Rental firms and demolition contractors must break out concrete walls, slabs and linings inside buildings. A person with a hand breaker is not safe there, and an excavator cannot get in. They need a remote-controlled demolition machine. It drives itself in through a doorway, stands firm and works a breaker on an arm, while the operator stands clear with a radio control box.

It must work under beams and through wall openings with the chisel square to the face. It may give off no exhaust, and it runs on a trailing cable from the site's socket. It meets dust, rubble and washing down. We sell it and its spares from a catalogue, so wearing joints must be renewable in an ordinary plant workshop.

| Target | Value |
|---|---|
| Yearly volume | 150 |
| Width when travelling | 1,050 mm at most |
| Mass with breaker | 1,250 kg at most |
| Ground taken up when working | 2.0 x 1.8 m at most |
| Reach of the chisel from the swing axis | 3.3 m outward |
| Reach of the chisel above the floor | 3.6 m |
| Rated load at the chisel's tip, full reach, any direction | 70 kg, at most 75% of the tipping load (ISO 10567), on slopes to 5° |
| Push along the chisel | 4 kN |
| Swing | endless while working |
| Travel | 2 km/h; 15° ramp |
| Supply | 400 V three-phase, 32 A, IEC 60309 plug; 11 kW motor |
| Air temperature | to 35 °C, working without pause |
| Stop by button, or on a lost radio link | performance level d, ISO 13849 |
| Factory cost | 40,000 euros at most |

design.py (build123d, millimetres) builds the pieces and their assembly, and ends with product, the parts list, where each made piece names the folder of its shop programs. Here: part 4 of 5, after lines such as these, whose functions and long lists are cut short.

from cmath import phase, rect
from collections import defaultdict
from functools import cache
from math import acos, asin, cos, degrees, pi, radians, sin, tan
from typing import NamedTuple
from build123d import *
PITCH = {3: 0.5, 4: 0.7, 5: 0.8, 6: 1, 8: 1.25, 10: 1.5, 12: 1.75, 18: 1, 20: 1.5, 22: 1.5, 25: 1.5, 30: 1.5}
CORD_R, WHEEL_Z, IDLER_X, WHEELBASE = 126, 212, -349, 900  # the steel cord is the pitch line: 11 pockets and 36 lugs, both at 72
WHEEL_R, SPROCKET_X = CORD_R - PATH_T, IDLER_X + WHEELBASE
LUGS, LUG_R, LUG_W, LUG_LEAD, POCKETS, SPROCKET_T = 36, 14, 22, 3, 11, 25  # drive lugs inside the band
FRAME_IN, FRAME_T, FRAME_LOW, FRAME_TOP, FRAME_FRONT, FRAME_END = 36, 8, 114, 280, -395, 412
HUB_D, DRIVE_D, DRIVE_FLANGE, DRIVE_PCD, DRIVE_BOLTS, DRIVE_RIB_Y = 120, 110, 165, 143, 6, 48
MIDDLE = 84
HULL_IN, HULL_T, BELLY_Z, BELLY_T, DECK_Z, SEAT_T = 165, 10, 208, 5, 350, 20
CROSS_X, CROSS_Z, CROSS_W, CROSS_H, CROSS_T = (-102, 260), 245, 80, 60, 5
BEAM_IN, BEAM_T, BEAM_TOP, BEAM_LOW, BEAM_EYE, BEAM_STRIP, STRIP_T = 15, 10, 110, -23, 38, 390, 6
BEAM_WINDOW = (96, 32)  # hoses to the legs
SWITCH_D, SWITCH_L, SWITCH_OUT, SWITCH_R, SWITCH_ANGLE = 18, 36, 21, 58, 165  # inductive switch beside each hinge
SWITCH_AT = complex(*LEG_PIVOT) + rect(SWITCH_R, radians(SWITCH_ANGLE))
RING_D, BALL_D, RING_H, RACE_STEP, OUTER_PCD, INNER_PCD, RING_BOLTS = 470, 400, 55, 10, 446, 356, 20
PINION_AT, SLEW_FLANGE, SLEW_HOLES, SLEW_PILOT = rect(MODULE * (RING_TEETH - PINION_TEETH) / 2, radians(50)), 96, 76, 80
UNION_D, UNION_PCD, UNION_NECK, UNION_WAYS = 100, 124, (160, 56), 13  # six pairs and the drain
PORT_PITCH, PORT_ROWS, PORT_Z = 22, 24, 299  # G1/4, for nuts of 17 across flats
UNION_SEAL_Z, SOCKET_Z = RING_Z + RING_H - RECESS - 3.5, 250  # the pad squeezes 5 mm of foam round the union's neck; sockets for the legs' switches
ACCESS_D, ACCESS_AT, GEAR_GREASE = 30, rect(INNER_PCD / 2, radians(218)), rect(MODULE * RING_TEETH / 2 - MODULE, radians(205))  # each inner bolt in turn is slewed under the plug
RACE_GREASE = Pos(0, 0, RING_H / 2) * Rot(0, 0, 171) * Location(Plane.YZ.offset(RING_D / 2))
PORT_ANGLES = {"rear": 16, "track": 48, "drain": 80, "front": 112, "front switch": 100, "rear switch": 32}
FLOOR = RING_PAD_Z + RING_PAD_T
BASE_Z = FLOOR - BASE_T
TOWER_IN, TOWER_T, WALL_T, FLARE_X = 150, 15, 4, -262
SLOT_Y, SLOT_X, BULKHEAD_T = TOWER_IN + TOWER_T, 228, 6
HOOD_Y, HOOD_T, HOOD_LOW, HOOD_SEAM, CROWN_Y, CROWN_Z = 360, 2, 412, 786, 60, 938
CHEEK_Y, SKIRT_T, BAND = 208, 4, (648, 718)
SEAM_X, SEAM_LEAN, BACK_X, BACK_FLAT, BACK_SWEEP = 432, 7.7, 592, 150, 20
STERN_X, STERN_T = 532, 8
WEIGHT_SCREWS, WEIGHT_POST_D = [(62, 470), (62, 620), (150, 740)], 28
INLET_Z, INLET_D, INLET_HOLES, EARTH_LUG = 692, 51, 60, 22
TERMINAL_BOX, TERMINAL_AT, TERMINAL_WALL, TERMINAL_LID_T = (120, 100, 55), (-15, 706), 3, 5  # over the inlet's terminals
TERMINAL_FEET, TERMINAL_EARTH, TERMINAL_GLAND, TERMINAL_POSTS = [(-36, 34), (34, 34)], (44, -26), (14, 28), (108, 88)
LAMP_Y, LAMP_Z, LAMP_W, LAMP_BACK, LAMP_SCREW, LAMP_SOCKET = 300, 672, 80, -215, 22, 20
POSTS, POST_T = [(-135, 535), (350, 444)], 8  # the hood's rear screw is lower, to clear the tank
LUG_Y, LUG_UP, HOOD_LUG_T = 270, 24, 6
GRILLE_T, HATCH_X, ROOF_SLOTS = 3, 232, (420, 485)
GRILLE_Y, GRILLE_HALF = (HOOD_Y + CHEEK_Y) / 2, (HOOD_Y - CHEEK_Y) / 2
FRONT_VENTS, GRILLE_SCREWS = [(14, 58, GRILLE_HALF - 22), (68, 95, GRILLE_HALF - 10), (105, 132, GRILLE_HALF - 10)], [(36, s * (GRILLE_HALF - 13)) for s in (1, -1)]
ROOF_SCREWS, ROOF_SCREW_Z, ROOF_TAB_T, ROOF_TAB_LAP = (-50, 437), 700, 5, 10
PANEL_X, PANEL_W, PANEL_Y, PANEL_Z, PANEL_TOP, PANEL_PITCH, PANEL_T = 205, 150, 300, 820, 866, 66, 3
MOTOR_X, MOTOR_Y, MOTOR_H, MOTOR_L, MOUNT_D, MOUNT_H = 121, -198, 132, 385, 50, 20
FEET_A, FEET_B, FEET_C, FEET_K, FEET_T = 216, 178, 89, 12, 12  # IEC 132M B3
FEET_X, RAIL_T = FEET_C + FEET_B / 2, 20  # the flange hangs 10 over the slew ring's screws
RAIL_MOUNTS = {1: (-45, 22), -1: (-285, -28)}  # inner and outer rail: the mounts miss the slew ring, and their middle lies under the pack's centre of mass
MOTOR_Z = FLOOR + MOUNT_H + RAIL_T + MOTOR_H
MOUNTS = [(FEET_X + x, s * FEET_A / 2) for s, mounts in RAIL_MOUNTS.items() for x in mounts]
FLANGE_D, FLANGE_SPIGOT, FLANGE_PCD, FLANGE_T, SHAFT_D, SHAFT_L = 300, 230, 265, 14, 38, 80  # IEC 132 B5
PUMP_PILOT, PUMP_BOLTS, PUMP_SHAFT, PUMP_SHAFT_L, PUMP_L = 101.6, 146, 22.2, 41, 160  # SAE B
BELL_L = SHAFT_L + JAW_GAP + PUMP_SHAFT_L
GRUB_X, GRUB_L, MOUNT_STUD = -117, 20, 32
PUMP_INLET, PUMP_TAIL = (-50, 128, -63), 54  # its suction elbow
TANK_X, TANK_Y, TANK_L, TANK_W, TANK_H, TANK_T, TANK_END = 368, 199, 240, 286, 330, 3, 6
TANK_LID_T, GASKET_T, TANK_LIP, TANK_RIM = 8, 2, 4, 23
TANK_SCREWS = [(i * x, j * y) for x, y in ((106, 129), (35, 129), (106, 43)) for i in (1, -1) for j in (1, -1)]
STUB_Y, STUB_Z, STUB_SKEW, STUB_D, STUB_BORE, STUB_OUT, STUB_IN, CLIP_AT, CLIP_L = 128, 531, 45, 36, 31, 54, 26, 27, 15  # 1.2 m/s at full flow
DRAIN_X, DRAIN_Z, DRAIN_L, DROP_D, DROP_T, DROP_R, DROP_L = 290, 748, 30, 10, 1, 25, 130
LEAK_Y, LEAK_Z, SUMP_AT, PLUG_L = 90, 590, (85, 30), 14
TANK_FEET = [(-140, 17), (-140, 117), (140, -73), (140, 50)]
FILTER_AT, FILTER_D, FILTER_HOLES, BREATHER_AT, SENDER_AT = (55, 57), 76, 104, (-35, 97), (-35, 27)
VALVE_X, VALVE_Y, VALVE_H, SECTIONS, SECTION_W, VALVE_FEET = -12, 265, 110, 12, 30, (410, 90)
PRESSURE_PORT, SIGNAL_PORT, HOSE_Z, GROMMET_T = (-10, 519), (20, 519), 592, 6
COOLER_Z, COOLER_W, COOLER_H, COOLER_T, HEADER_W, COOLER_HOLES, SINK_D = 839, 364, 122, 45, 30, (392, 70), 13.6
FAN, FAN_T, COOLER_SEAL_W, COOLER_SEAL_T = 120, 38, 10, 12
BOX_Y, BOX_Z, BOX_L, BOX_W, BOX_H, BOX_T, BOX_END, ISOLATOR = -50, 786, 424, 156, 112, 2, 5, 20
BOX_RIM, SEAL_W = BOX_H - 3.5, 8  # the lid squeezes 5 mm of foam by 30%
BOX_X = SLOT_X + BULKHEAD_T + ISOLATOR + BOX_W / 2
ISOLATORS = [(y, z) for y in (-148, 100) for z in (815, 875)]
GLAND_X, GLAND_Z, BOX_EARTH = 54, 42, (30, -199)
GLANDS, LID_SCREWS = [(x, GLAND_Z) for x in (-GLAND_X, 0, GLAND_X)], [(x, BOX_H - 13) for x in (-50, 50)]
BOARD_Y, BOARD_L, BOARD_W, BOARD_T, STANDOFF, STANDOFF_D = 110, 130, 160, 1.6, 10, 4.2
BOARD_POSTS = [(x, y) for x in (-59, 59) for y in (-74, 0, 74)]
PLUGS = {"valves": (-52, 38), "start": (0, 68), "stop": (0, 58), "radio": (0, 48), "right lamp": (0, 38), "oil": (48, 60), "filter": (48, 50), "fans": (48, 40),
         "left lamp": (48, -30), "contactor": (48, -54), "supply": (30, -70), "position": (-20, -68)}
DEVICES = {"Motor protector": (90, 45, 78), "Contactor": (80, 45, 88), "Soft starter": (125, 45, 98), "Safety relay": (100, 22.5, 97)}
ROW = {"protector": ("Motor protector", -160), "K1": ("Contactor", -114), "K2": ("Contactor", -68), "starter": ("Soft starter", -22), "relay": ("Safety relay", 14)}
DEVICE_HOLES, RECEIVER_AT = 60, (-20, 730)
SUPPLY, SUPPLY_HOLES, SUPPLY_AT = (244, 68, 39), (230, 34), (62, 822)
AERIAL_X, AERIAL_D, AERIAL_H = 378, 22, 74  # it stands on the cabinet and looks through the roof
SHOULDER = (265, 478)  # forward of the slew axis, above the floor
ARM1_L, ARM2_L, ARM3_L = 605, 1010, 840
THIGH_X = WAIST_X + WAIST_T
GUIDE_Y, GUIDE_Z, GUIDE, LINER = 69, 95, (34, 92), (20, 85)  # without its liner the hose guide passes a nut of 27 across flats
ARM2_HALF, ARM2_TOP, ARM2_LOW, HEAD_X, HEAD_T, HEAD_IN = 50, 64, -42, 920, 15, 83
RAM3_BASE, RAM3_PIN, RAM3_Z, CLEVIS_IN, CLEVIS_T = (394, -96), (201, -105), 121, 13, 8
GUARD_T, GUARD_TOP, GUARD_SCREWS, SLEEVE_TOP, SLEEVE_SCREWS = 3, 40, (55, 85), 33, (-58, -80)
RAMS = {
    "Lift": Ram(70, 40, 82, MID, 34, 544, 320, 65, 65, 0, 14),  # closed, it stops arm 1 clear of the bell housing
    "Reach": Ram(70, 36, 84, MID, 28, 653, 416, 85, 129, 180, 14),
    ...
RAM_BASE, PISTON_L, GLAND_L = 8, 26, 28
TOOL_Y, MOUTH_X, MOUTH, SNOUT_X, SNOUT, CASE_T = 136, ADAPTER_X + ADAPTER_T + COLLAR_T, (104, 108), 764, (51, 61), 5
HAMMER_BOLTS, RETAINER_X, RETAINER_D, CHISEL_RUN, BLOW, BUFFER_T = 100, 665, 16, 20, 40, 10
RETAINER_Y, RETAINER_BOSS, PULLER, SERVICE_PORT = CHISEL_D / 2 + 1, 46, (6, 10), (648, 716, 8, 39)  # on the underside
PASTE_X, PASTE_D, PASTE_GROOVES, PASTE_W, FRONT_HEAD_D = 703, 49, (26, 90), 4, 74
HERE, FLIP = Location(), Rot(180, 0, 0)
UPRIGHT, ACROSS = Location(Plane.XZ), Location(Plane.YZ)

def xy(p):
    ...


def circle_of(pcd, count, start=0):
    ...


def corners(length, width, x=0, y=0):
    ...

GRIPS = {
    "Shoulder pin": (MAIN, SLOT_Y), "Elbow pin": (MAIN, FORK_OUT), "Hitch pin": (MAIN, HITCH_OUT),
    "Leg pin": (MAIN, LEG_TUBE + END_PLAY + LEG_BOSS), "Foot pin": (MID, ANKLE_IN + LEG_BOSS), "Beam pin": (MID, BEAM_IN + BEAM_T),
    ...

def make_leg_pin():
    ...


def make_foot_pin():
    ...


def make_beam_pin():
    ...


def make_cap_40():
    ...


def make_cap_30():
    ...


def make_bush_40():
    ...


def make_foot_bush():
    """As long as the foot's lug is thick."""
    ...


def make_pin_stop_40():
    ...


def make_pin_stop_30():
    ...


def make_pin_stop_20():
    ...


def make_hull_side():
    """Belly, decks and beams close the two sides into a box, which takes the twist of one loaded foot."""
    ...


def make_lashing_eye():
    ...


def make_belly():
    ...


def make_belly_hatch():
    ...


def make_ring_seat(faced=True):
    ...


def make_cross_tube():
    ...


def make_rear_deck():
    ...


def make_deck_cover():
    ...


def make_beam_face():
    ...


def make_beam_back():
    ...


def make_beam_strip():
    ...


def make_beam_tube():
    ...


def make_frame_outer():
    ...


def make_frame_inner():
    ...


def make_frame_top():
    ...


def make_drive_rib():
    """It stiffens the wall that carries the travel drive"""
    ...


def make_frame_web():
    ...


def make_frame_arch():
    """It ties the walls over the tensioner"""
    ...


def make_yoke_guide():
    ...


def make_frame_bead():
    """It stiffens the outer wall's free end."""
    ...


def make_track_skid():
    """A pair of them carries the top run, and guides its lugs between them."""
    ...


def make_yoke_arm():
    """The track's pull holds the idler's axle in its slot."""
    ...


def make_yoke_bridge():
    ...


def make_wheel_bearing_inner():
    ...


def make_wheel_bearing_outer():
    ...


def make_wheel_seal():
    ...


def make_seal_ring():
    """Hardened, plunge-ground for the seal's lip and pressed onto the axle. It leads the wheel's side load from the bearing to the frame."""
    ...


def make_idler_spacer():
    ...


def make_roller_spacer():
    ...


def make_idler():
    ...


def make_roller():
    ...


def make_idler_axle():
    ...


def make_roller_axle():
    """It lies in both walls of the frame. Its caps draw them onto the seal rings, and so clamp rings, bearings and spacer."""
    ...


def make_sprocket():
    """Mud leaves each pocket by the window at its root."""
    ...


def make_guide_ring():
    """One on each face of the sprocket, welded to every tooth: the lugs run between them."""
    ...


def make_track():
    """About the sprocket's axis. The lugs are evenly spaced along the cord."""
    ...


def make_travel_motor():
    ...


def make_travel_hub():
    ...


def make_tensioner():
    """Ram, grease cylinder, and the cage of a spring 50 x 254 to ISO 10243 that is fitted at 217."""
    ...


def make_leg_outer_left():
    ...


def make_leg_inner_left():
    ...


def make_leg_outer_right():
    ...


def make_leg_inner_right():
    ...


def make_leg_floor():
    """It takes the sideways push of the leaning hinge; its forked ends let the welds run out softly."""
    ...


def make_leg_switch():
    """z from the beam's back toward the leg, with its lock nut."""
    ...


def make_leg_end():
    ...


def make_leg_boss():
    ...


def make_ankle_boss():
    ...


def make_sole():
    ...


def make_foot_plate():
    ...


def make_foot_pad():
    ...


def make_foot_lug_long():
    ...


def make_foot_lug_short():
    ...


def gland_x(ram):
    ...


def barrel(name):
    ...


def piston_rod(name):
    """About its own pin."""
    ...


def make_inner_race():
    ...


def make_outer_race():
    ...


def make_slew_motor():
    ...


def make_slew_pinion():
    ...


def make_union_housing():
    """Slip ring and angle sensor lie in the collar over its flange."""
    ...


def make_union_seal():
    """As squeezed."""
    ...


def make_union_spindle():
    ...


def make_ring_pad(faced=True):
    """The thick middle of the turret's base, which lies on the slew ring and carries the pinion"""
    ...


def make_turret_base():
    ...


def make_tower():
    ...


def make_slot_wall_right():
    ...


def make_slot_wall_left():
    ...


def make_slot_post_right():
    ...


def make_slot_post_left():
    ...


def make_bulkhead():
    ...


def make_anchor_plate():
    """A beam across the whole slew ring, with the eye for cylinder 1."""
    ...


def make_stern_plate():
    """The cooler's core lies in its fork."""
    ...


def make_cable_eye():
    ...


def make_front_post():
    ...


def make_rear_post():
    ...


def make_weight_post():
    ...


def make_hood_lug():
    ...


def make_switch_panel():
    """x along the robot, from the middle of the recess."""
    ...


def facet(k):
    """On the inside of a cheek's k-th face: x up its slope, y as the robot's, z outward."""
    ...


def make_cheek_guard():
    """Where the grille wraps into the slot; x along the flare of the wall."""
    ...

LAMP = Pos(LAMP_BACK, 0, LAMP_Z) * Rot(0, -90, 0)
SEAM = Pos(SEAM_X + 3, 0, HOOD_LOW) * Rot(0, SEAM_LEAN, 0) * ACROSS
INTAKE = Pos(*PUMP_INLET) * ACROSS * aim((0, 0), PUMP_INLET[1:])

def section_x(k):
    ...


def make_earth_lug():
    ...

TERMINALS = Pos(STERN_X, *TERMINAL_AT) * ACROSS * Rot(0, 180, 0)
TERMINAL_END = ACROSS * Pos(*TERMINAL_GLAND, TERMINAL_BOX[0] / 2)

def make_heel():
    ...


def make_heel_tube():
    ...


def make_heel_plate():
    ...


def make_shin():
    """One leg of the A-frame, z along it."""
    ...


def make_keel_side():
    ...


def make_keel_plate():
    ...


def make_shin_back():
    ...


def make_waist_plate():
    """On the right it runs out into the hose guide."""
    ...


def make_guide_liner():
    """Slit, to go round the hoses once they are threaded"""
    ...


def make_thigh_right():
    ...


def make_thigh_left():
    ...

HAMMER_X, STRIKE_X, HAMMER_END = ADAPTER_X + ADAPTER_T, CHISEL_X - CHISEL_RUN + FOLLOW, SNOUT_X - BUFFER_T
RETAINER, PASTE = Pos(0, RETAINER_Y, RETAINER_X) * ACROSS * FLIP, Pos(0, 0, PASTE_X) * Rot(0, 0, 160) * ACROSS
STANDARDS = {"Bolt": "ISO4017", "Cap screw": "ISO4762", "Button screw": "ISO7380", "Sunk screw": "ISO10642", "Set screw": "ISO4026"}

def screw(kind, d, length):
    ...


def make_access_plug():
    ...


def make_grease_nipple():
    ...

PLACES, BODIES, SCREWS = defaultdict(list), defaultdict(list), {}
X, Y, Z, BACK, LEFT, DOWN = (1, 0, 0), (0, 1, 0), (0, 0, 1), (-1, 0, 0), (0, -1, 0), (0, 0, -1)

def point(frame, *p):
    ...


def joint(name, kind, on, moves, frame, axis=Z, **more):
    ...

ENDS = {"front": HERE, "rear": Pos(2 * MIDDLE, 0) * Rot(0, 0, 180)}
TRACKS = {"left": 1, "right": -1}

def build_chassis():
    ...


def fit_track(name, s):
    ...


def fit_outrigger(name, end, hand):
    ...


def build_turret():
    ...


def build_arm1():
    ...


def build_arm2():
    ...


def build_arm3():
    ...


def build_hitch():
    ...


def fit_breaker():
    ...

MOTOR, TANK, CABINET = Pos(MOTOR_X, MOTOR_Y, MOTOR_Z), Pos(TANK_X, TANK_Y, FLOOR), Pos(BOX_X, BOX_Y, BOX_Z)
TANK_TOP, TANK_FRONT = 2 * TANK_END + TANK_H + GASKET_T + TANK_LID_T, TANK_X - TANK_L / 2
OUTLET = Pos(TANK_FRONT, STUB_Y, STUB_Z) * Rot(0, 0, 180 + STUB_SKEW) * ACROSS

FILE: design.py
def fit_hydraulics():
    pack = turret.aside(MOTOR)
    _, rotor = pack.unit(HERE, Z, 0, ("Motor", None), ("Motor rotor", "motor shaft"))
    pack.at(body="motor shaft").put("Coupling", way=BACK, press=rotor)  # H7 on the keyed k6 shaft; two hubs and their spider as one piece
    pack.put("Bell housing", way=BACK, travel=130)
    pack.screws("Cap screw", 12, 30, Pos(FLANGE_T, 0) * ACROSS, circle_of(FLANGE_PCD, 4, 45))
    pump, _ = pack.unit(Pos(-BELL_L, 0), BACK, 60, ("Pump", None), ("Pump shaft", "motor shaft"))
    pack.screws("Cap screw", 12, 30, Pos(-BELL_L - 14, 0) * ACROSS * FLIP, circle_of(PUMP_BOLTS, 2, 90))
    pack.at(body="motor shaft").screws("Set screw", 8, GRUB_L, UPRIGHT * Pos(GRUB_X, 0, PUMP_SHAFT / 2 + GRUB_L))
    pack.put("Hose clip", Pos(-BELL_L, 0) * INTAKE * Pos(0, 0, PUMP_TAIL - STUB_OUT + CLIP_AT) * Rot(0, 0, 90), Z, 30, [(0, 200, 0)], clamp=pump)
    for piece, s in (("Motor rail", 1), ("Long motor rail", -1)):
        rail = pack.aside(Pos(FEET_X, s * FEET_A / 2, -MOTOR_H - RAIL_T))
        rail.put(piece)
        for x in RAIL_MOUNTS[s]:
            rail.put("Motor mount", Pos(x, 0, -MOUNT_H), DOWN, MOUNT_STUD + 2)
            rail.put("Nut M10", Pos(x, 0, RAIL_T), travel=14)
        pack.take(rail, piece.lower(), DOWN)
    pack.screws("Bolt", 10, 30, Pos(0, 0, FEET_T - MOTOR_H), corners(FEET_B, FEET_A, FEET_X))
    turret.take(pack, "power pack", Z, MOUNT_STUD + 2, then=[(0, -400, 0)])
    for foot in MOUNTS:
        pack.put("Nut M10", Pos(*foot, BASE_Z - MOTOR_Z) * FLIP, travel=14)
    joint("motor shaft", "hinge", "turret", "motor shaft", MOTOR, X)
    tank = turret.aside(TANK)
    floor = tank.put("Tank floor")
    outer = tank.put("Tank outer wall", Pos(0, 0, TANK_END), weld=floor)
    inner = tank.put("Tank inner wall", Pos(0, 0, TANK_END) * Rot(0, 0, 180), Y, weld=[floor, outer])
    stub = tank.put("Suction stub", TANK.inverse() * OUTLET, weld=inner)
    tank.put("Drain coupling", TANK.inverse() * Pos(TANK_FRONT, LEAK_Y, LEAK_Z) * ACROSS * FLIP, weld=inner)
    tank.put("Drop pipe", Pos(DRAIN_X - TANK_X, TANK_T - TANK_W / 2, DRAIN_Z - FLOOR) * ACROSS, Y, 200, weld=inner)
    tank.put("Drain coupling", Pos(DRAIN_X - TANK_X, -TANK_W / 2, DRAIN_Z - FLOOR) * UPRIGHT, weld=inner)
    tank.put("Tank rim", Pos(0, 0, TANK_END + TANK_H), weld=[outer, inner])
    tank.put("Tank gasket", Pos(0, 0, 2 * TANK_END + TANK_H))  # once the tank is flushed
    tank.put("Tank lid", Pos(0, 0, TANK_TOP - TANK_LID_T))
    tank.screws("Button screw", 6, 16, Pos(0, 0, TANK_TOP), TANK_SCREWS)
    for piece, spot in (("Return filter", FILTER_AT), ("Breather", BREATHER_AT), ("Oil sender", SENDER_AT)):
        tank.put(piece, Pos(*spot, TANK_TOP), travel=200)
    tank.screws("Cap screw", 8, 20, Pos(*FILTER_AT, TANK_TOP + 10), circle_of(FILTER_HOLES, 2, 90))
    turret.take(tank, "tank", X, 39, then=[(0, 0, 50), (0, 400, 0)])
    turret.screws("Cap screw", 8, 16, TANK * Pos(0, 0, TANK_END), TANK_FEET)
    tank.put("Screw plug", Pos(*SUMP_AT) * FLIP, travel=40)
    turret.put("Hose clip", OUTLET * Pos(0, 0, CLIP_AT) * Rot(0, 0, 90), Z, 40, [(0, 0, 600)], clamp=stub)
    turret.put("Hose grommet", Pos(0, SLOT_Y + WALL_T + GROMMET_T) * UPRIGHT, DOWN, 20, glue="Slot wall right-1")
    valves = Pos(VALVE_X, VALVE_Y, FLOOR)
    turret.put("Valve block", valves, travel=200)
    turret.screws("Cap screw", 8, 25, valves * Pos(0, 0, 16), corners(*VALVE_FEET))
    cooler = Pos(STERN_X, 0, COOLER_Z) * ACROSS
    core = turret.put("Oil cooler", cooler, Y, 200)
    turret.screws("Sunk screw", 6, 16, cooler * Pos(0, 0, STERN_T), corners(*COOLER_HOLES))
    turret.put("Cooler seal", cooler * Pos(0, 0, STERN_T), glue=core)


def fit_inlet():
    inlet = Pos(STERN_X + STERN_T, 0, INLET_Z) * ACROSS
    turret.put("Power inlet", inlet)
    turret.screws("Button screw", 5, 12, inlet * Pos(0, 0, 6), corners(INLET_HOLES, INLET_HOLES))
    box, floor = turret.at(TERMINALS), Pos(0, 0, TERMINAL_WALL)
    box.put("Terminal box")
    box.screws("Button screw", 6, 12, floor, TERMINAL_FEET)
    box.put("Earth lug", floor * Pos(*TERMINAL_EARTH), travel=70)
    box.screws("Button screw", 6, 12, floor * Pos(*TERMINAL_EARTH, 1))
    box.put("Cable gland", TERMINAL_END, travel=15)
    box.put("Gland nut", TERMINAL_END * Pos(0, 0, -TERMINAL_WALL - 6), DOWN, 10, [(-100, 0, 0)])
    box.put("Terminal lid", Pos(0, 0, TERMINAL_BOX[2]))
    box.screws("Button screw", 4, 12, Pos(0, 0, TERMINAL_BOX[2] + TERMINAL_LID_T), corners(*TERMINAL_POSTS))


def fit_electrics():
    for piece, s in (("Stop button", -1), ("Main switch", 1)):
        place = Pos(PANEL_X + s * PANEL_PITCH / 2, PANEL_Y, PANEL_Z) * Rot(-90, 0, 0)
        turret.put(piece, place, travel=50)
        turret.put("Switch contacts", place * Pos(0, 0, -47), DOWN, 46)
    receiver = Pos(0, SLOT_Y) * UPRIGHT * Pos(*RECEIVER_AT)
    turret.put("Radio receiver", receiver * Rot(0, 180, 0) * Pos(0, 0, WALL_T))
    turret.screws("Button screw", 4, 12, receiver, circle_of(DEVICE_HOLES, 2))
    supply = Pos(0, -SLOT_Y) * UPRIGHT * Pos(*SUPPLY_AT)
    turret.put("Power supply", supply * Pos(0, 0, WALL_T))
    turret.screws("Button screw", 4, 12, supply * FLIP, corners(*SUPPLY_HOLES))
    box = turret.aside(CABINET)
    tray = box.put("Cabinet tray")
    box.at(UPRIGHT).pair("Cabinet end", BOX_L / 2, BOX_END, [tray, tray])
    box.screws("Button screw", 6, 12, Pos(*BOX_EARTH) * FLIP)
    for k in range(2):
        box.put("Earth lug", Pos(*BOX_EARTH, BOX_T + k) * Rot(0, 0, 180 * k), travel=120)
    box.put("Nut M6", Pos(*BOX_EARTH, BOX_T + 2), travel=120)
    ends = [Rot(0, 0, turn) * UPRIGHT * Pos(0, 0, BOX_L / 2 + BOX_END) for turn in (0, 180)]
    for end in ends:
        box.step([box.copy("Cable gland", end * Pos(*spot)) for spot in GLANDS], end, travel=15)
        box.step([box.copy("Gland nut", end * Pos(*spot, -BOX_END - 6)) for spot in GLANDS], end, DOWN, 15)
    for y, z in ISOLATORS:
        wall = Pos(-BOX_W / 2, y - BOX_Y, z - BOX_Z) * ACROSS
        box.put("Isolator", wall * FLIP, travel=15)
        box.put("Nut M6", wall * Pos(0, 0, BOX_T), travel=10)
    for piece, y in ROW.values():
        box.put(piece, Pos(0, y, BOX_T), travel=120)
        box.screws("Button screw", 4, 10, Pos(0, y) * FLIP, circle_of(DEVICE_HOLES, 2))
    box.step([box.copy("Standoff", Pos(x, BOARD_Y + y), press=tray) for x, y in BOARD_POSTS], way=DOWN, travel=20)
    box.put("Controller board", Pos(0, BOARD_Y, STANDOFF), travel=120)
    box.screws("Button screw", 3, 6, Pos(0, BOARD_Y, STANDOFF + BOARD_T), BOARD_POSTS)
    turret.take(box, "cabinet")
    turret.screws("Button screw", 6, 14, Pos(SLOT_X, 0) * ACROSS * FLIP, [(y, -z) for y, z in ISOLATORS])
    lid, stud = box.aside(), Pos(*BOX_EARTH, BOX_H) * Rot(0, 180, 0)
    lid.put("Lid seal", Pos(0, 0, BOX_RIM), DOWN, glue=lid.put("Cabinet lid"))
    lid.screws("Button screw", 6, 10, Pos(*BOX_EARTH, BOX_H + BOX_T))
    lid.put("Earth lug", stud)
    lid.put("Nut M6", stud * Pos(0, 0, 1))
    lid.put("Aerial", Pos(AERIAL_X - BOX_X, -BOX_Y, BOX_H + BOX_T))
    lid.put("Nut M6", Pos(AERIAL_X - BOX_X, -BOX_Y, BOX_H) * FLIP)
    box.take(lid, "cabinet lid")
    for end in ends:
        box.screws("Button screw", 5, 8, end * Pos(0, 0, BOX_T), LID_SCREWS)


def fit_hood():
    """Two side panels, each with its cheek and lamp, stay on the machine; the roof between them has no wires."""
    for hand, s in zip(TRACKS, (-1, 1)):
        panel = turret.aside()

        def layer(inner, t):
            return Pos(0, s * (inner + t / 2) + t / 2) * UPRIGHT

        side = panel.put("Hood side", layer(HOOD_Y, HOOD_T))
        for piece, t in (("Skirt", SKIRT_T), ("Side band", HOOD_T), ("Side grille", GRILLE_T)):
            panel.put(piece, layer(HOOD_Y + HOOD_T, t), (0, 0, -s), weld=side)
        cheek = panel.put(f"Cheek {hand}", way=BACK, weld=side)
        lamp, grille = Pos(0, s * LAMP_Y) * LAMP, facet(1) * Pos(0, s * GRILLE_Y)
        panel.put("Lamp pocket", lamp, DOWN, weld=cheek)
        panel.put("Front grille", grille * Pos(0, 0, HOOD_T))
        panel.screws("Button screw", 6, 12, grille * Pos(0, 0, HOOD_T + GRILLE_T), GRILLE_SCREWS)
        for spot in GRILLE_SCREWS:
            panel.put("Nut M6", grille * Pos(*spot) * FLIP, travel=10)
        panel.put("Lamp", lamp, DOWN)
        panel.screws("Button screw", 5, 12, lamp * Pos(0, 0, LAMP_SCREW) * Rot(90 * s, 0, 0) * Pos(0, 0, LAMP_W / 2))
        turret.take(panel, f"{hand} side panel", BACK, 80, then=[(0, 400 * s, 0)])
        for x, z in POSTS:
            outside = HOOD_Y + HOOD_T + (GRILLE_T if x < 0 else SKIRT_T)
            turret.screws("Button screw", 8, 16, Pos(x, s * outside, z) * Rot(-90 * s, 0, 0))
        turret.screws("Button screw", 6, 10, facet(3) * Pos(LUG_UP, s * LUG_Y, HOOD_T))
        turret.step([turret.copy(f"Rear weight {hand}", SEAM)], way=X, travel=200)
        turret.screws("Button screw", 10, 55, Pos(BACK_X, 0) * ACROSS, [(s * y, z) for y, z in WEIGHT_SCREWS])
    top = turret.aside()
    roof = top.put("Roof")
    top.put("Roof plate", Pos(HATCH_X, 0, CROWN_Z + HOOD_T), weld=roof)
    for x in ROOF_SCREWS:
        top.at(UPRIGHT * Pos(x, ROOF_SCREW_Z)).pair("Roof tab", HOOD_Y - ROOF_TAB_T, ROOF_TAB_T, [roof, roof], LEFT)
    turret.take(top, "roof", Z, 400)
    for s in (-1, 1):
        turret.screws("Button screw", 6, 10, Pos(0, s * (HOOD_Y + 2 * HOOD_T), ROOF_SCREW_Z) * Rot(-90 * s, 0, 0), [(x, 0) for x in ROOF_SCREWS])


hull = build_chassis()
for track in TRACKS.items():
    fit_track(*track)
OUTRIGGERS = {"front left": ("front", "left"), "front right": ("front", "right"), "rear right": ("rear", "left"), "rear left": ("rear", "right")}
legs = [fit_outrigger(name, ENDS[end], hand) for name, (end, hand) in OUTRIGGERS.items()]
turret = build_turret()
fit_inlet()
arm1, lift_ram = build_arm1()
fit_hydraulics()
fit_electrics()
arm2, reach_ram = build_arm2()
arm3, dipper_rams = build_arm3()
hitch, tilt_ram = build_hitch()
fit_breaker()
fit_hood()


# ======================================================================== Hoses and cables
HOSE, TOOL_HOSE, MAINS, LINK_WIRE, LOOM, WIRE, SWEEP = 11, 18, 14, 6, 12, 4.5, 3.1  # diameters; bend radius in diameters
SUCTION, MAIN_HOSE = 44, 21  # bores of 35 and 13
LANES = {"hammer": 10, "tilt": 25, "dipper": 36.5}  # from the middle of the arm
LANE_Y, EARTH = 48, "#8fb020 plastic"
ENTRIES, LOOP_LOW = (-100, -87, -74, -56), 490  # where the hoses of sections 0 to 3 enter the slot, and how low their loops hang
LEG_BOW = [(395, 8, 0), (432, 156, 8), (606, 156, 38)]  # in the hull, from its middle: along, across, down; it pays out as the leg folds
CABLES = []


def on(bench, *points):
    return [(bench.body, Vector(point(bench.frame, *p))) for p in points]


def lay(d, *stations, finish="#3a3a3a rubber"):
    """A hose or cable from corner to corner, each corner rounded to its bend radius."""
    bodies, spots = zip(*stations)
    ways = [(b - a).normalized() for a, b in zip(spots, spots[1:])]
    through = [(bodies[0], spots[0], ways[0])]
    for body, spot, before, after in zip(bodies[1:], spots[1:], ways, ways[1:]):
        reach = SWEEP * d * tan(radians(before.get_angle(after)) / 2)
        through += [(body, spot - before * reach, before), (body, spot + after * reach, after)]
    through.append((bodies[-1], spots[-1], ways[-1]))
    CABLES.append({"d": d, "finish": finish, "through": [[body, [round(v, 2) for v in spot], [round(v, 4) for v in way]] for body, spot, way in through]})


def port(section, s, z):
    """From a work port of the valve block up to the height of its run; s is 1 for A and -1 for B."""
    x, y = VALVE_X + section_x(section), VALVE_Y - 22 * s
    return on(turret, (x, y, FLOOR + VALVE_H), (x, y, z))


def shoulder_loop(section, s, z, y):
    """Through the slot wall and down into a loop behind arm 1, which pays out as the arm reaches forward."""
    x = ENTRIES[section]
    fan = [(x, SLOT_Y + 22, z)] * (section < 3)
    return [*port(section, s, z), *on(turret, *fan, (x, y, z), (x - 22, y, LOOP_LOW)), *on(arm1, (LOOP_LOW - SHOULDER[1], GUIDE_Y, y))]


def up_arm(section, s, z, lane):
    """From the shoulder's loop through the guide, and in a bow behind the elbow into arm 2."""
    guide = GUIDE_Z + lane
    return [*shoulder_loop(section, s, z, guide), *on(arm1, (THIGH_X + 40, GUIDE_Y, guide), (465, 160, lane + GUIDE_Z / 3)), *on(arm2, (-135, LANE_Y, lane), (60, LANE_Y, lane))]


def over_head(lane):
    """A sag inside arm 2 and a bow over the hinge of arm 3."""
    return on(arm2, (470, LANE_Y, lane), (650, -25, lane), (830, LANE_Y, lane), (HEAD_X + 22, LANE_Y, lane), (ARM2_L + 20, 84, lane))


def lay_arm_hoses(s):
    z = HOSE_Z - 11 * s
    lay(HOSE, *shoulder_loop(0, s, z, 10 * s), *on(arm1, (72, GUIDE_Y, 10 * s), (132, 18, 10 * s), (200, 18, 10 * s)), *on(reach_ram, (-20, -49, 10 * s), (32, -49, 10 * s)))
    lane, valve, face = s * LANES["dipper"], dipper_rams[s > 0], RAMS["Dipper"].tube / 2 + RAMS["Dipper"].valve
    lay(HOSE, *up_arm(1, s, z, lane), *on(arm2, (200, 40, lane), (384, -26, 8 * s)), *on(valve, (33, 0, face)))
    x = 52.5 + 6.5 * s  # the two cylinders of arm 3 work in parallel
    lay(HOSE, *on(dipper_rams[0], (x, 0, face)), *on(arm2, (RAM3_BASE[0] + x - 6, -12, 0)), *on(dipper_rams[1], (x, 0, face)))
    lane = s * LANES["tilt"]
    lay(HOSE, *up_arm(2, s, z, lane), *over_head(lane), *on(arm3, (-22, 52, lane), (20, 52, lane)), *on(tilt_ram, (50, -43, 8 * s)))
    lane = s * LANES["hammer"]
    lay(TOOL_HOSE, *up_arm(3, s, z + 16, lane), *over_head(lane), *on(arm3, (0, 58, lane), (150, 0, 20 * s), (595, 0, 20 * s), (745, -112, 20 * s)),
        *on(hitch, (60, -112, 20 * s), (60, 60, 20 * s), (170, TOOL_Y, 20 * s), (HAMMER_X - 48, TOOL_Y, 20 * s)))  # with a loop under the wrist


def lay_turret_hoses(s):
    z = HOSE_Z - 11 * s
    for k in range(UNION_WAYS // 2):
        x, y = PORT_PITCH * (k - 3), s * PORT_ROWS / 2
        lay(HOSE, *port(4 + k, s, z), *on(turret, (HOSE * k - 32, 130, z), (x, y, 497 - 5 * s), (x, y, DECK_Z + 115)))
    x, y = xy(PINION_AT + 12 + 14j * s)
    lay(HOSE, *port(10, s, z + 28), *on(turret, (x, y, z + 28), (x, y, FLOOR + 145)))
    lay(HOSE, *port(11, s, z), *on(turret, (VALVE_X + section_x(11), 100 - 12 * s, z), (180 + 12 * s, 30, 735)), *on(lift_ram, (150, 52, 10 * s), (78, 48, 10 * s)))


def union_port(name, side, z):
    """Straight out of the union's housing."""
    return on(hull, *[(*xy(rect(r, side * radians(PORT_ANGLES[name]))), z) for r in (UNION_D / 2, UNION_D)])


def travel_port(angle, side):
    x, z = xy(complex(SPROCKET_X, WHEEL_Z) + rect(DRIVE_D / 2, radians(angle)))
    return on(hull, (x, 240 * side, z))


def lay_chassis_hoses(s):
    z = PORT_Z + s * PORT_ROWS / 2
    for (end, _), (beam, ram) in zip(OUTRIGGERS.values(), legs):
        x, y, _ = point(beam.frame, 100, 0)
        way, side, up = x / abs(x), y / abs(y), BEAM_WINDOW[1] + 4 + 6.5 * s
        bow = [(MIDDLE + along * way, across * side, z - down) for along, across, down in LEG_BOW]
        lay(HOSE, *union_port(end, side, z), *on(hull, *bow), *on(beam, (50, up, -80 * way * side), (112, up, 0), (222, up + 2, 0)),
            *on(ram, (52 - 10 * s, -RAMS["Leg"].tube / 2 - RAMS["Leg"].valve, 0)))
        if s > 0:
            inward, low = -way * side, BEAM_WINDOW[1] - 14
            lay(WIRE, *union_port(f"{end} switch", side, SOCKET_Z), *on(hull, *[(CROSS_X[way > 0] + k * way * CROSS_W * 0.6, (85 - 35 * way) * side, CROSS_Z + 40) for k in (-1, 1)]),
                *on(beam, (70, low, 80 * inward), (105, low, -6 * inward), (*xy(SWITCH_AT), -6 * inward), (*xy(SWITCH_AT), (BEAM_IN + BEAM_T + SWITCH_OUT - SWITCH_L) * inward)))
    for side in (1, -1):
        lay(HOSE, *union_port("track", side, z), *on(hull, (350, 75 * side, z)), *travel_port(135 - 12 * s, side))
    lay(HOSE, *union_port("drain", s, PORT_Z), *on(hull, (350, 100 * s, PORT_Z - 10)), *travel_port(171, s))


def lay_oil_supply():
    pump, face = turret.at(MOTOR * Pos(-BELL_L, 0)), VALVE_Y - 44
    x, y, z = PUMP_INLET
    lay(SUCTION, *on(turret.at(OUTLET), (0, 0, STUB_OUT), (0, 0, (STUB_Y - MOTOR_Y - y) / sin(radians(STUB_SKEW)))), *on(pump, (x + PUMP_TAIL, y, z)))
    lay(MAIN_HOSE, *on(pump, (-100, 48, -47)), *on(turret, (-108, -60, 486), (-101, 30, 483), (PRESSURE_PORT[0], face, PRESSURE_PORT[1])))
    lay(HOSE, *on(pump, (-110, -22, 76), (-110, -80, 76), (-55, -80, -80)), *on(turret, (-82, 30, 485), (SIGNAL_PORT[0], face, SIGNAL_PORT[1])))  # load signal
    lay(HOSE, *on(pump, (-50, -10, 58), (-50, -10, 764 - MOTOR_Z)), *on(turret, (247, MOTOR_Y - 10, 764), *[(x, y, DRAIN_Z) for x, y in (
        (247, -70), (DRAIN_X, -20), (DRAIN_X, TANK_Y - TANK_W / 2 - DRAIN_L))]))  # case drain
    x, y = 3 * PORT_PITCH, PORT_ROWS / 2  # the travel motors' leak oil passes the slew motor's case on its way to the tank
    slew = turret.at(Pos(*xy(PINION_AT), FLOOR))
    lay(HOSE, *on(turret, (x, y, DECK_Z + 115), (x, y, 515)), *on(slew, (-10, -42, 105)))
    lay(HOSE, *on(slew, (43, -4, 135)), *on(turret, (165, LEAK_Y, 562), (196, LEAK_Y, LEAK_Z), (TANK_FRONT - DRAIN_L, LEAK_Y, LEAK_Z)))
    x, y = STERN_X + STERN_T - COOLER_T, COOLER_W / 2 + HEADER_W
    lay(MAIN_HOSE, *on(turret, (175, 235, FLOOR + VALVE_H - 2), (195, y - 14, 803), (x, y - 14, 803)))
    lay(MAIN_HOSE, *on(turret, (x + 15, y, 868), (503, 262, 838), (TANK_X + FILTER_AT[0] + 42, 262, 812)))


def lay_wiring():
    box, end = turret.at(CABINET), BOX_L / 2 + BOX_END + 26

    def plug(name, z):
        x, y = PLUGS[name]
        return on(box, (x, BOARD_Y + y, STANDOFF + BOARD_T), (x, BOARD_Y + y, z))

    def terminal(name, s, z, aside=0):
        piece, y = ROW[name]
        length, _, high = DEVICES[piece]
        return on(box, *[(s * (length / 2 - 9), y + aside, up) for up in (BOX_T + high - 28, z)])

    def out_right(name, gland, k, *way):
        x, z = (a + b for a, b in zip((gland, GLAND_Z), circle_of(9, 5, 234)[k]))
        start = plug(name, z) if name in PLUGS else [*terminal(name, 1 if gland else -1, 90, 8), *on(box, (x, end - 75, 70))]
        lay(WIRE, *start, *on(box, (x, end - 44, z), (x, end + 18 + 7 * k, z)), *on(turret, *way))

    bend = -end - SWEEP * MAINS - 2
    protector, starter = (y - DEVICES[piece][1] / 2 for piece, y in (ROW["protector"], ROW["starter"]))
    lay(MAINS, *on(turret, (STERN_X - 16, -10, INLET_Z + 14)), *on(turret.at(TERMINALS * TERMINAL_END), (0, 0, -24), (0, 0, 34)),
        *on(turret, (495, MOTOR_Y + 30, 740), (475, BOX_Y + bend, 740)), *on(box, (0, bend, GLAND_Z), (0, protector, GLAND_Z)))
    lay(MAINS, *on(box, (-GLAND_X, starter, GLAND_Z), (-GLAND_X, bend, GLAND_Z)), *on(turret, (290, BOX_Y + bend, 725), (290, MOTOR_Y - 60, 725)))
    for first, second, s in (("protector", "K1", 1), ("K1", "K2", -1), ("K2", "starter", 1)):
        lay(LINK_WIRE, *terminal(first, s, 105), *terminal(second, s, 105)[::-1])
    x, y = SUPPLY_AT[0] + SUPPLY[0] / 2, -SLOT_Y - WALL_T - SUPPLY[2] / 2
    for s, start in ((1, [*plug("supply", GLAND_Z - 6), *on(box, (70, 22, GLAND_Z - 6), (70, -95, GLAND_Z - 6))]), (-1, on(box, (45, -165, GLAND_Z)))):
        lay(WIRE, *start, *on(box, (GLAND_X + 4 * s, -190, GLAND_Z), (GLAND_X + 4 * s, -end - 44 - 4 * s, GLAND_Z)),
            *on(turret, (245, -330, 815 + 5 * s), (245, y, SUPPLY_AT[1] + 12 * s), (x, y, SUPPLY_AT[1] + 12 * s)))
    lay(WIRE, *plug("contactor", 98), *terminal("relay", 1, 98)[::-1])
    lay(WIRE, *plug("stop", 98), *terminal("relay", -1, 98)[::-1])
    for name, z in (("K1", 106), ("K2", 101)):  # coil and mirror contact
        lay(WIRE, *terminal("relay", -1, z, -8), *on(box, (-62, -8, z), (-62, -40, z)), *terminal(name, -1, z, 15)[::-1])
    x, y = PLUGS["valves"]
    lay(LOOM, *on(box, (x, BOARD_Y + y, STANDOFF + BOARD_T), (-GLAND_X, BOARD_Y + y + 20, GLAND_Z), (-GLAND_X, end + 42, GLAND_Z)),
        *on(turret, (205, 236, 795), (176, 290, FLOOR + VALVE_H - 2)))
    for k, (name, s) in enumerate((("start", 1), ("relay", -1))):
        x = PANEL_X + s * PANEL_PITCH / 2
        out_right(name, 0, k, (x, 212, 848 + 6 * k), (x, PANEL_Y - 47, PANEL_Z + 14))
    lay(WIRE, *on(turret, *[(PANEL_X + s * (PANEL_PITCH / 2 - 22), PANEL_Y - 36, PANEL_Z) for s in (1, -1)]))  # the relay's reset
    lay(WIRE, *on(turret, (PANEL_X + PANEL_PITCH / 2, PANEL_Y - 25, PANEL_Z - 18), (225, PANEL_Y - 25, 760), (120, 250, 730), (RECEIVER_AT[0] + 60, 200, RECEIVER_AT[1] - 15)))  # reset by radio
    x, y = 3 * PORT_PITCH, -PORT_ROWS / 2
    out_right("position", 0, 4, (236, 215, 790), (239, 200, 570), (239, 125, 570), (212, 40, 560), (200, y, 484), (x, y, 484), (x, y, DECK_Z + 115))
    out_right("relay", GLAND_X, 3, (240, 218, 850), (RECEIVER_AT[0] + 60, 200, RECEIVER_AT[1] + 5))
    x, y = RECEIVER_AT[0] + 40, SLOT_Y + WALL_T + 21
    lay(WIRE, *on(turret, (AERIAL_X, AERIAL_D / 2, 908), (AERIAL_X, 80, 908), (300, y, 906), (x, y, 860), (x, y, RECEIVER_AT[1] + 57)))  # coaxial
    out_right("radio", 0, 2, (240, 200, 860), (RECEIVER_AT[0] + 60, 192, RECEIVER_AT[1] + 25))
    out_right("right lamp", 0, 3, (240, 238, 858), (60, 240, 820), (LAMP_BACK + 60, LAMP_Y, LAMP_Z), (LAMP_BACK + LAMP_SOCKET, LAMP_Y, LAMP_Z))
    x, y, z = point(TANK, *SENDER_AT, TANK_TOP + 32)
    out_right("oil", GLAND_X, 0, (x + 8, y, z - 6))
    out_right("filter", GLAND_X, 1, (398, 228, 832))
    out_right("fans", GLAND_X, 2, (440, 215, 865), (475, 1.5 * FAN + 1, COOLER_Z + 40))
    z = GLAND_Z + 3
    lay(WIRE, *plug("left lamp", z), *on(box, (70, 15, z), (70, -95, z), (GLAND_X, -190, z), (GLAND_X, -end - 30, z)),
        *on(turret, (330, -305, 858), (200, -310, 850), (LAMP_BACK + 60, -LAMP_Y, LAMP_Z), (LAMP_BACK + LAMP_SOCKET, -LAMP_Y, LAMP_Z)))
    z = GLAND_Z - 3  # the motor's thermistors
    lay(WIRE, *on(box, (GLAND_X, starter, z), (GLAND_X, -end - 18, z)), *on(turret, (370, -305, 745), (370, MOTOR_Y - 60, 745)))
    lay(WIRE, *on(turret, (STERN_X - 12, -23, INLET_Z - 10)), *on(turret.at(TERMINALS * Pos(*TERMINAL_EARTH, TERMINAL_WALL)), (-EARTH_LUG, 0, 3.5)), finish=EARTH)
    x, y = BOX_EARTH
    lay(WIRE, *on(box, (x - EARTH_LUG, y, BOX_T + 3.5), (-8, y, 8), (-8, protector, 10)), finish=EARTH)
    lay(WIRE, *on(box, (x + EARTH_LUG, y, BOX_T + 4.5), (67.5, y, BOX_T + 4.5), (67.5, y, BOX_RIM), (x + EARTH_LUG, y, BOX_RIM)), finish=EARTH)


for pole in (1, -1):
    lay_arm_hoses(pole)
    lay_turret_hoses(pole)
    lay_chassis_hoses(pole)
lay_oil_supply()
lay_wiring()


# ======================================================================== Parts list
PAINT = "#646464 paint"
GRADES = {
    ("alloy steel 42CrMo4", PAINT): [*GRIPS, "Chisel", "Tool bush"],
    ("alloy steel 42CrMo4", "blackened steel"): ["Retainer", "Idler axle", "Roller axle", "Seal ring"],
    ("mild steel S235", "steel"): ["Drop pipe"],
    ("structural steel S355", "blackened steel"): ["Idler spacer", "Roller spacer"],
    ("steel C45", PAINT): ["Idler", "Roller", "Cap 40", "Cap 30", "Cap 20", "Lock cap"],
    ("wear steel 450 HB", PAINT): ["Sprocket", "Wedge"],
    ("phosphor bronze", "phosphor bronze"): ["Bush 40", "Bush 30", "Foot bush"],
    ("steel DC01", PAINT): ["Roof", "Hood side", "Side band", "Cheek left", "Cheek right", "Cabinet tray", "Cabinet end", "Cabinet lid"],
    ("cast iron", PAINT): ["Rear weight left", "Rear weight right"],
    ("rubber NR", "#4c4c4c rubber"): ["Sole", "Buffer"],
    ("rubber NBR", "#4c4c4c rubber"): ["Hose grommet", "Guide liner", "Tank gasket"],
    ("FR4", "green plastic"): ["Controller board"],
}


def grade(piece):
    """Material and finish of a made piece."""
    return next((key for key, pieces in GRADES.items() if piece in pieces), ("structural steel S355", PAINT))


def threads(d, spots, start, end, frame=HERE, pitch=None, male=False):
    return [{"male": male, "d": d, "pitch": pitch or PITCH[d], "from": point(frame, *spot, start), "to": point(frame, *spot, end)} for spot in spots]


def bought(name, material, grams, tapped=(), finish=PAINT):
    return {"bought": name, "material": material, "finish": finish, "grams": grams, "threads": list(tapped)}


AXIS, RUBBER, BLACK = [(0, 0)], "black rubber", "black plastic"
TRAVEL = "hydraulic travel motor with planetary gearbox 30:1 and spring brake, 600 N m"
RING = "four-point ball slewing ring 470, hardened internal gear m4 x 78, sealed"
SLEW = "orbital hydraulic motor 160 cm3 with spring brake, taper roller output bearings for 20 kN and case-hardened pinion m4 x 15"
UNION = "hydraulic rotary union, 12 ways and drain, G1/4, 250 bar, with six-way slip ring and absolute angle sensor 24 V, 0.5 to 4.5 V"
INDUCTION = "IEC induction motor 132M B35, 11 kW, 2930 rpm, 400 V, 21 A, with thermistors"
PUMP = "load-sensing axial piston pump 18 cm3 with 11 kW power limiter, SAE B, 180 bar, with suction elbow and ribbed tail for a 35 hose"
HAMMER = "hydraulic percussion cylinder with valve and accumulator, 25 to 40 L/min, for a 45 mm tool"
ENCLOSURE = "die-cast enclosure 120 x 100 x 60 with gasketed lid, IP66, drilled to order"
BOUGHT = {
    "Track": bought("closed rubber track, vulcanised to order: an endless toothed belt 180 wide with 36 steel-cored drive lugs, at 72 along its steel cord", "rubber", 12000, finish="#5a5a5a rubber"),

    "Travel motor": bought(TRAVEL, "cast iron", 12500, threads(10, circle_of(DRIVE_PCD, DRIVE_BOLTS), -FRAME_IN, -24)),
    "Travel hub": bought(TRAVEL, "cast iron", 7500, threads(10, circle_of(DRIVE_PCD, DRIVE_BOLTS), -SPROCKET_T / 2, -23)),
    "Tensioner": bought("grease track tensioner 32 x 45 with its recoil spring caged at 10 kN, 17 kN after 26 mm", "steel", 3800),
    "Inner race": bought(RING, "alloy steel 42CrMo4", 17500, finish="blackened steel"),
    "Outer race": bought(RING, "alloy steel 42CrMo4", 14500, threads(12, circle_of(OUTER_PCD, RING_BOLTS), RING_H, RING_H - 28)
                         + threads(6, AXIS, 0, -10, RACE_GREASE), "blackened steel"),
    "Slew motor": bought(SLEW, "cast iron", 6000),
    "Slew pinion": bought(SLEW, "steel", 1600, finish="steel"),
    "Union housing": bought(UNION, "cast iron", 4800),
    "Union spindle": bought(UNION, "steel", 9500, finish="steel"),
    "Motor": bought(INDUCTION, "aluminium", 50000, finish="#3c5a78 paint"),
    "Motor rotor": bought(INDUCTION, "steel", 18000, finish="steel"),
    "Coupling": bought("jaw coupling size 38, keyed bores 38 and 22.2", "aluminium", 900, threads(8, [(GRUB_X, 0)], 33, PUMP_SHAFT / 2, UPRIGHT), "aluminium"),
    "Bell housing": bought("bell housing IEC 132 B5 to SAE B", "aluminium", 4600, threads(12, circle_of(FLANGE_PCD, 4, 45), 0, -18, ACROSS)
                           + threads(12, circle_of(PUMP_BOLTS, 2, 90), -BELL_L, 20 - BELL_L, ACROSS), "aluminium"),
    "Pump": bought(PUMP, "cast iron", 10400),
    "Pump shaft": bought(PUMP, "steel", 2800, finish="steel"),
    "Motor mount": bought("rubber buffer mount 50 x 20 M10, two studs", "rubber", 140, threads(10, AXIS, 0, -MOUNT_STUD, male=True)
                          + threads(10, AXIS, MOUNT_H, MOUNT_H + MOUNT_STUD, male=True), RUBBER),
    "Valve block": bought("proportional valve block, 12 sections, 60 L/min, 24 V 0.7 A coils, with main and port relief valves and pressure sensor", "cast iron", 26000),
    "Oil cooler": bought("bar-and-plate air oil cooler 364 x 122 x 45, 90 W/K, with three fans 24 V 24 W", "aluminium", 4200, threads(6, corners(*COOLER_HOLES), 0, -14), "black paint"),
    "Return filter": bought("tank-top return filter 60 L/min, 10 um, with flange O-ring and clogging switch", "aluminium", 1300, finish="aluminium"),
    "Breather": bought("filler breather M20 x 1.5", "PA6", 60, threads(20, AXIS, 0, -10, male=True), BLACK),
    "Hose clip": bought("worm-drive hose clip 32 to 50, DIN 3017", "stainless steel 304", 30, finish="steel"),
    "Drain coupling": bought("weld-on coupling 10L, ISO 8434-1", "mild steel S235", 45),
    "Wheel bearing inner": {"bought": "BEARING 6204"},
    "Wheel bearing outer": {"bought": "BEARING 6204"},
    "Wheel seal": bought("shaft seal 25 x 47 x 7 with dust lip, DIN 3760 AS, NBR", "rubber NBR", 15, finish=RUBBER),
    "Screw plug": bought("screw plug M20 x 1.5, DIN 908, with seal and locking patch", "steel", 45, threads(20, AXIS, 0, -PLUG_L, male=True), "zinc steel"),
    "Access plug": bought("screw plug M30 x 1.5, DIN 908, with seal", "steel", 96, threads(ACCESS_D, AXIS, 0, -16, male=True), "zinc steel"),
    "Leg switch": bought("inductive proximity switch M18 x 1 x 36 with lock nut, flush, 8 mm, 24 V, NPN, normally closed, IP69K", "stainless steel 304", 60,
                         threads(SWITCH_D, AXIS, 0, SWITCH_OUT - SWITCH_L, male=True), "steel"),
    "Union seal": bought("self-adhesive EPDM foam tape 8 x 5", "foam", 3, finish=RUBBER),
    "Cooler seal": bought("self-adhesive EPDM foam tape 10 x 12", "foam", 10, finish=RUBBER),
    "Lid seal": bought("self-adhesive EPDM foam tape 8 x 5", "foam", 8, finish=RUBBER),
    "Oil sender": bought("oil level and temperature sensor M20 x 1.5, 24 V", "brass", 150, threads(20, AXIS, 0, -10, male=True), "brass"),
    "Hammer body": bought(HAMMER, "alloy steel 42CrMo4", 31000, threads(12, corners(HAMMER_BOLTS, HAMMER_BOLTS), HAMMER_X, HAMMER_X + 26)
                          + threads(21, circle_of(40, 2, 90), HAMMER_X, HAMMER_X + 16, pitch=1.814)
                          + threads(20, AXIS, RETAINER_BOSS, RETAINER_BOSS - PLUG_L - 2, RETAINER) + threads(6, AXIS, FRONT_HEAD_D / 2, FRONT_HEAD_D / 2 - 9, PASTE)),
    "Hammer piston": bought(HAMMER, "hardened steel", 3400, finish="steel"),
    "Tool coupling": bought("flat-face hydraulic coupling G1/2", "steel", 200, threads(21, AXIS, 0, -14, pitch=1.814, male=True), "zinc steel"),
    "Hose clamp": bought("twin hose clamp for two 18 mm hoses", "PP", 30, finish="#707070 plastic"),
    "Lamp": bought("LED work lamp 24 V 18 W, 76 x 76, with two-pole DT socket", "aluminium", 380, threads(5, [(0, LAMP_SCREW)], LAMP_W / 2 - 2.1, LAMP_W / 2 - 14, UPRIGHT)
                   + threads(5, [(0, LAMP_SCREW)], 2.1 - LAMP_W / 2, 14 - LAMP_W / 2, UPRIGHT), "#484848 paint"),
    "Motor protector": bought("motor circuit breaker 400 V 25 A with phase monitor and control fuse", "PA6", 380, threads(4, circle_of(DEVICE_HOLES, 2), 0, 10), "grey plastic"),
    "Contactor": bought("contactor 400 V 25 A AC-3, coil 24 V, with mirror contact", "PA6", 450, threads(4, circle_of(DEVICE_HOLES, 2), 0, 10), "grey plastic"),
    "Soft starter": bought("soft starter 400 V 25 A, 11 kW, with thermistor input", "PA6", 650, threads(4, circle_of(DEVICE_HOLES, 2), 0, 10), "grey plastic"),
    "Safety relay": bought("safety relay 24 V, two channels, three contacts 6 A, monitored reset, PL e", "PA6", 200, threads(4, circle_of(DEVICE_HOLES, 2), 0, 10), "yellow plastic"),
    "Power supply": bought("potted power supply 230 V to 24 V, 240 W, 10 A, IP67", "aluminium", 1300, threads(4, corners(*SUPPLY_HOLES), 0, 10), "aluminium"),
    "Aerial": bought("stub aerial 2.4 GHz with M6 stud and coaxial lead", "PA6", 30, threads(6, AXIS, 0, -10, male=True), "#646464 plastic"),
    "Radio receiver": bought("radio control receiver 24 V 3 W, CAN, with two monitored stop relays, PL d, and a start relay", "PA6", 450, threads(4, circle_of(DEVICE_HOLES, 2), 0, 10), BLACK),
    "Power inlet": bought("appliance inlet IEC 60309, 400 V 32 A, 3P+N+PE, IP67, with flange gasket", "PA6", 220, finish="red plastic"),
    "Terminal box": bought(ENCLOSURE, "aluminium", 320, threads(4, corners(*TERMINAL_POSTS), TERMINAL_BOX[2], TERMINAL_BOX[2] - 12), "aluminium"),
    "Terminal lid": bought(ENCLOSURE, "aluminium", 160, finish="aluminium"),
    "Stop button": bought("emergency stop button 22 mm, 40 mm head, twist release", "PA6", 30, threads(22, AXIS, 0, -13, male=True), "red plastic"),
    "Main switch": bought("rotary start switch 22 mm", "PA6", 35, threads(22, AXIS, 0, -13, male=True), BLACK),
    "Switch contacts": bought("contact block 22 mm with fixing ring, two poles, 24 V 10 A", "PA6", 40, threads(22, AXIS, 44, 34), "grey plastic"),
    "Isolator": bought("rubber buffer mount 25 x 20 M6, short stud and tapped hole", "rubber", 25, threads(6, AXIS, 0, -10, male=True)
                       + threads(6, AXIS, ISOLATOR, ISOLATOR - 10), RUBBER),
    "Earth lug": bought("ring cable lug M6 for a 6 mm2 earth wire", "copper", 3, finish="copper"),
    "Standoff": {"bought": f"STANDOFF M3x{STANDOFF}"},
    "Cable gland": bought("cable gland M25 x 1.5, nylon, with a single or multi-hole seal and strain relief", "PA6", 18, threads(25, AXIS, 0, -11, male=True), BLACK),
    "Gland nut": bought("gland locknut M25 x 1.5, nylon", "PA6", 3, threads(25, AXIS, 6, 0), BLACK),
    "Grease nipple": bought("cone-head lubrication nipple M6", "zinc steel", 3.1, threads(6, AXIS, 0, -5.5, male=True), "zinc steel"),
    "Nut M12": {"bought": "ISO4032 M12"},
    "Nut M10": {"bought": "ISO4032 M10"},
    "Nut M6": {"bought": "ISO4032 M6"},
    **{piece: {"bought": f"{STANDARDS[kind]} M{d}x{length}"} for piece, (kind, d, length) in SCREWS.items()},
}
for size, ram in RAMS.items():
    sold_as = f"hydraulic cylinder {ram.bore}/{ram.rod} x {ram.stroke} with load-holding valve, bushed eyes for {ram.pin} mm pins, 180 bar"
    steel = 0.00785 * pi / 4
    BOUGHT[f"{size} barrel"] = bought(sold_as, "steel", round(steel * (ram.tube**2 * gland_x(ram) - ram.bore**2 * (ram.stroke + PISTON_L)), -2))
    BOUGHT[f"{size} rod"] = bought(sold_as, "steel, hard chromed", round(steel * (ram.rod**2 * ram.closed + ram.bore**2 * PISTON_L), -2), finish="#787878 steel")
BOUGHT["Tilt barrel"]["threads"] = threads(6, [(x, 0) for x in GUARD_SCREWS], -GUARD_TOP, 8 - GUARD_TOP, UPRIGHT)
BOUGHT["Tilt rod"]["threads"] = threads(6, [(x, 0) for x in SLEEVE_SCREWS], -SLEEVE_TOP, 12 - SLEEVE_TOP, UPRIGHT)


def placed(piece, shape):
    return [place * shape for place in PLACES[piece]]


if __name__ == "__main__":
    assembly = Compound(children=[
        *placed("Belly", make_belly()),  # Belly
        *placed("Hull side", make_hull_side()),  # Hull side
        *placed("Cross tube", make_cross_tube()),  # Cross tube
        *placed("Beam back", make_beam_back()),  # Beam back
        *placed("Beam strip", make_beam_strip()),  # Beam strip
        *placed("Beam face", make_beam_face()),  # Beam face
        *placed("Beam tube", make_beam_tube()),  # Beam tube
        *placed("Pin stop 40", make_pin_stop_40()),  # Pin stop 40
        *placed("Pin stop 30", make_pin_stop_30()),  # Pin stop 30
        *placed("Pin stop 20", make_pin_stop_20()),  # Pin stop 20
        *placed("Frame inner", make_frame_inner()),  # Frame inner
        *placed("Frame top", make_frame_top()),  # Frame top
        *placed("Frame web", make_frame_web()),  # Frame web
        *placed("Frame arch", make_frame_arch()),  # Frame arch
        *placed("Frame outer", make_frame_outer()),  # Frame outer
        *placed("Yoke guide", make_yoke_guide()),  # Yoke guide
        *placed("Frame bead", make_frame_bead()),  # Frame bead
        *placed("Drive rib", make_drive_rib()),  # Drive rib
        *placed("Track skid", make_track_skid()),  # Track skid
        *placed("Ring seat", make_ring_seat()),  # Ring seat
        *placed("Rear deck", make_rear_deck()),  # Rear deck
        *placed("Lashing eye", make_lashing_eye()),  # Lashing eye
        *placed("Bush 40", make_bush_40()),  # Bush 40
        *placed("Grease nipple", make_grease_nipple()),  # Grease nipple
        *placed("Travel motor", make_travel_motor()),  # Travel motor
        *placed("Travel hub", make_travel_hub()),  # Travel hub
        *placed("Cap screw M10x20", screw(*SCREWS["Cap screw M10x20"])),  # Cap screw M10x20
        *placed("Sprocket", make_sprocket()),  # Sprocket
        *placed("Guide ring", make_guide_ring()),  # Guide ring
        *placed("Cap screw M10x35", screw(*SCREWS["Cap screw M10x35"])),  # Cap screw M10x35
        *placed("Tensioner", make_tensioner()),  # Tensioner
        *placed("Yoke bridge", make_yoke_bridge()),  # Yoke bridge
        *placed("Yoke arm", make_yoke_arm()),  # Yoke arm
        *placed("Idler", make_idler()),  # Idler
        *placed("Idler spacer", make_idler_spacer()),  # Idler spacer
        *placed("Wheel bearing outer", make_wheel_bearing_outer()),  # Wheel bearing outer
        *placed("Wheel bearing inner", make_wheel_bearing_inner()),  # Wheel bearing inner
        *placed("Wheel seal", make_wheel_seal()),  # Wheel seal
        *placed("Seal ring", make_seal_ring()),  # Seal ring
        *placed("Idler axle", make_idler_axle()),  # Idler axle
        *placed("Roller", make_roller()),  # Roller
        *placed("Roller spacer", make_roller_spacer()),  # Roller spacer
        *placed("Roller axle", make_roller_axle()),  # Roller axle
        *placed("Track", make_track()),  # Track
        *placed("Leg outer left", make_leg_outer_left()),  # Leg outer left
        *placed("Leg inner left", make_leg_inner_left()),  # Leg inner left
        *placed("Leg end", make_leg_end()),  # Leg end
        *placed("Leg floor", make_leg_floor()),  # Leg floor
        *placed("Leg switch", make_leg_switch()),  # Leg switch
        *placed("Leg boss", make_leg_boss()),  # Leg boss
        *placed("Ankle boss", make_ankle_boss()),  # Ankle boss
        *placed("Leg barrel", barrel("Leg")),  # Leg barrel
        *placed("Leg rod", piston_rod("Leg")),  # Leg rod
        *placed("Beam pin", make_beam_pin()),  # Beam pin
        *placed("Cap 30", make_cap_30()),  # Cap 30
        *placed("Sunk screw M6x16", screw(*SCREWS["Sunk screw M6x16"])),  # Sunk screw M6x16
        *placed("Leg pin", make_leg_pin()),  # Leg pin
        *placed("Cap 40", make_cap_40()),  # Cap 40
        *placed("Sunk screw M8x20", screw(*SCREWS["Sunk screw M8x20"])),  # Sunk screw M8x20
        *placed("Foot plate", make_foot_plate()),  # Foot plate
        *placed("Foot pad", make_foot_pad()),  # Foot pad
        *placed("Foot lug long", make_foot_lug_long()),  # Foot lug long
        *placed("Foot lug short", make_foot_lug_short()),  # Foot lug short
        *placed("Foot bush", make_foot_bush()),  # Foot bush
        *placed("Sole", make_sole()),  # Sole
        *placed("Foot pin", make_foot_pin()),  # Foot pin
        *placed("Leg outer right", make_leg_outer_right()),  # Leg outer right
        *placed("Leg inner right", make_leg_inner_right()),  # Leg inner right
        *placed("Union housing", make_union_housing()),  # Union housing
        *placed("Union spindle", make_union_spindle()),  # Union spindle
        *placed("Union seal", make_union_seal()),  # Union seal
        *placed("Cap screw M8x25", screw(*SCREWS["Cap screw M8x25"])),  # Cap screw M8x25
        *placed("Deck cover", make_deck_cover()),  # Deck cover
        *placed("Belly hatch", make_belly_hatch()),  # Belly hatch
        *placed("Button screw M6x8", screw(*SCREWS["Button screw M6x8"])),  # Button screw M6x8
        *placed("Button screw M6x12", screw(*SCREWS["Button screw M6x12"])),  # Button screw M6x12
        *placed("Inner race", make_inner_race()),  # Inner race
        *placed("Outer race", make_outer_race()),  # Outer race
        *placed("Turret base", make_turret_base()),  # Turret base
        *placed("Ring pad", make_ring_pad()),  # Ring pad
        *placed("Access plug", make_access_plug()),  # Access plug
        *placed("Tower", make_tower()),  # Tower
        *placed("Anchor plate", make_anchor_plate()),  # Anchor plate
        *placed("Stern plate", make_stern_plate()),  # Stern plate
        *placed("Cable eye", make_cable_eye()),  # Cable eye
        *placed("Bulkhead", make_bulkhead()),  # Bulkhead
        *placed("Slot post left", make_slot_post_left()),  # Slot post left
        *placed("Slot post right", make_slot_post_right()),  # Slot post right
        *placed("Slot wall left", make_slot_wall_left()),  # Slot wall left
        *placed("Cheek guard", make_cheek_guard()),  # Cheek guard
        *placed("Hood lug", make_hood_lug()),  # Hood lug
        *placed("Front post", make_front_post()),  # Front post
        *placed("Rear post", make_rear_post()),  # Rear post
        *placed("Weight post", make_weight_post()),  # Weight post
        *placed("Slot wall right", make_slot_wall_right()),  # Slot wall right
        *placed("Switch panel", make_switch_panel()),  # Switch panel
        *placed("Earth lug", make_earth_lug()),  # Earth lug
        *placed("Button screw M6x10", screw(*SCREWS["Button screw M6x10"])),  # Button screw M6x10
        *placed("Cap screw M12x35", screw(*SCREWS["Cap screw M12x35"])),  # Cap screw M12x35
        *placed("Slew motor", make_slew_motor()),  # Slew motor
        *placed("Slew pinion", make_slew_pinion()),  # Slew pinion
        *placed("Cap screw M10x25", screw(*SCREWS["Cap screw M10x25"])),  # Cap screw M10x25
        *placed("Heel tube", make_heel_tube()),  # Heel tube
        *placed("Heel", make_heel()),  # Heel
        *placed("Heel plate", make_heel_plate()),  # Heel plate
        *placed("Shin", make_shin()),  # Shin
        *placed("Shin back", make_shin_back()),  # Shin back
        *placed("Keel side", make_keel_side()),  # Keel side
        *placed("Keel plate", make_keel_plate()),  # Keel plate
        *placed("Waist plate", make_waist_plate()),  # Waist plate
        *placed("Guide liner", make_guide_liner()),  # Guide liner
        *placed("Thigh right", make_thigh_right()),  # Thigh right
        *placed("Thigh left", make_thigh_left()),  # Thigh left
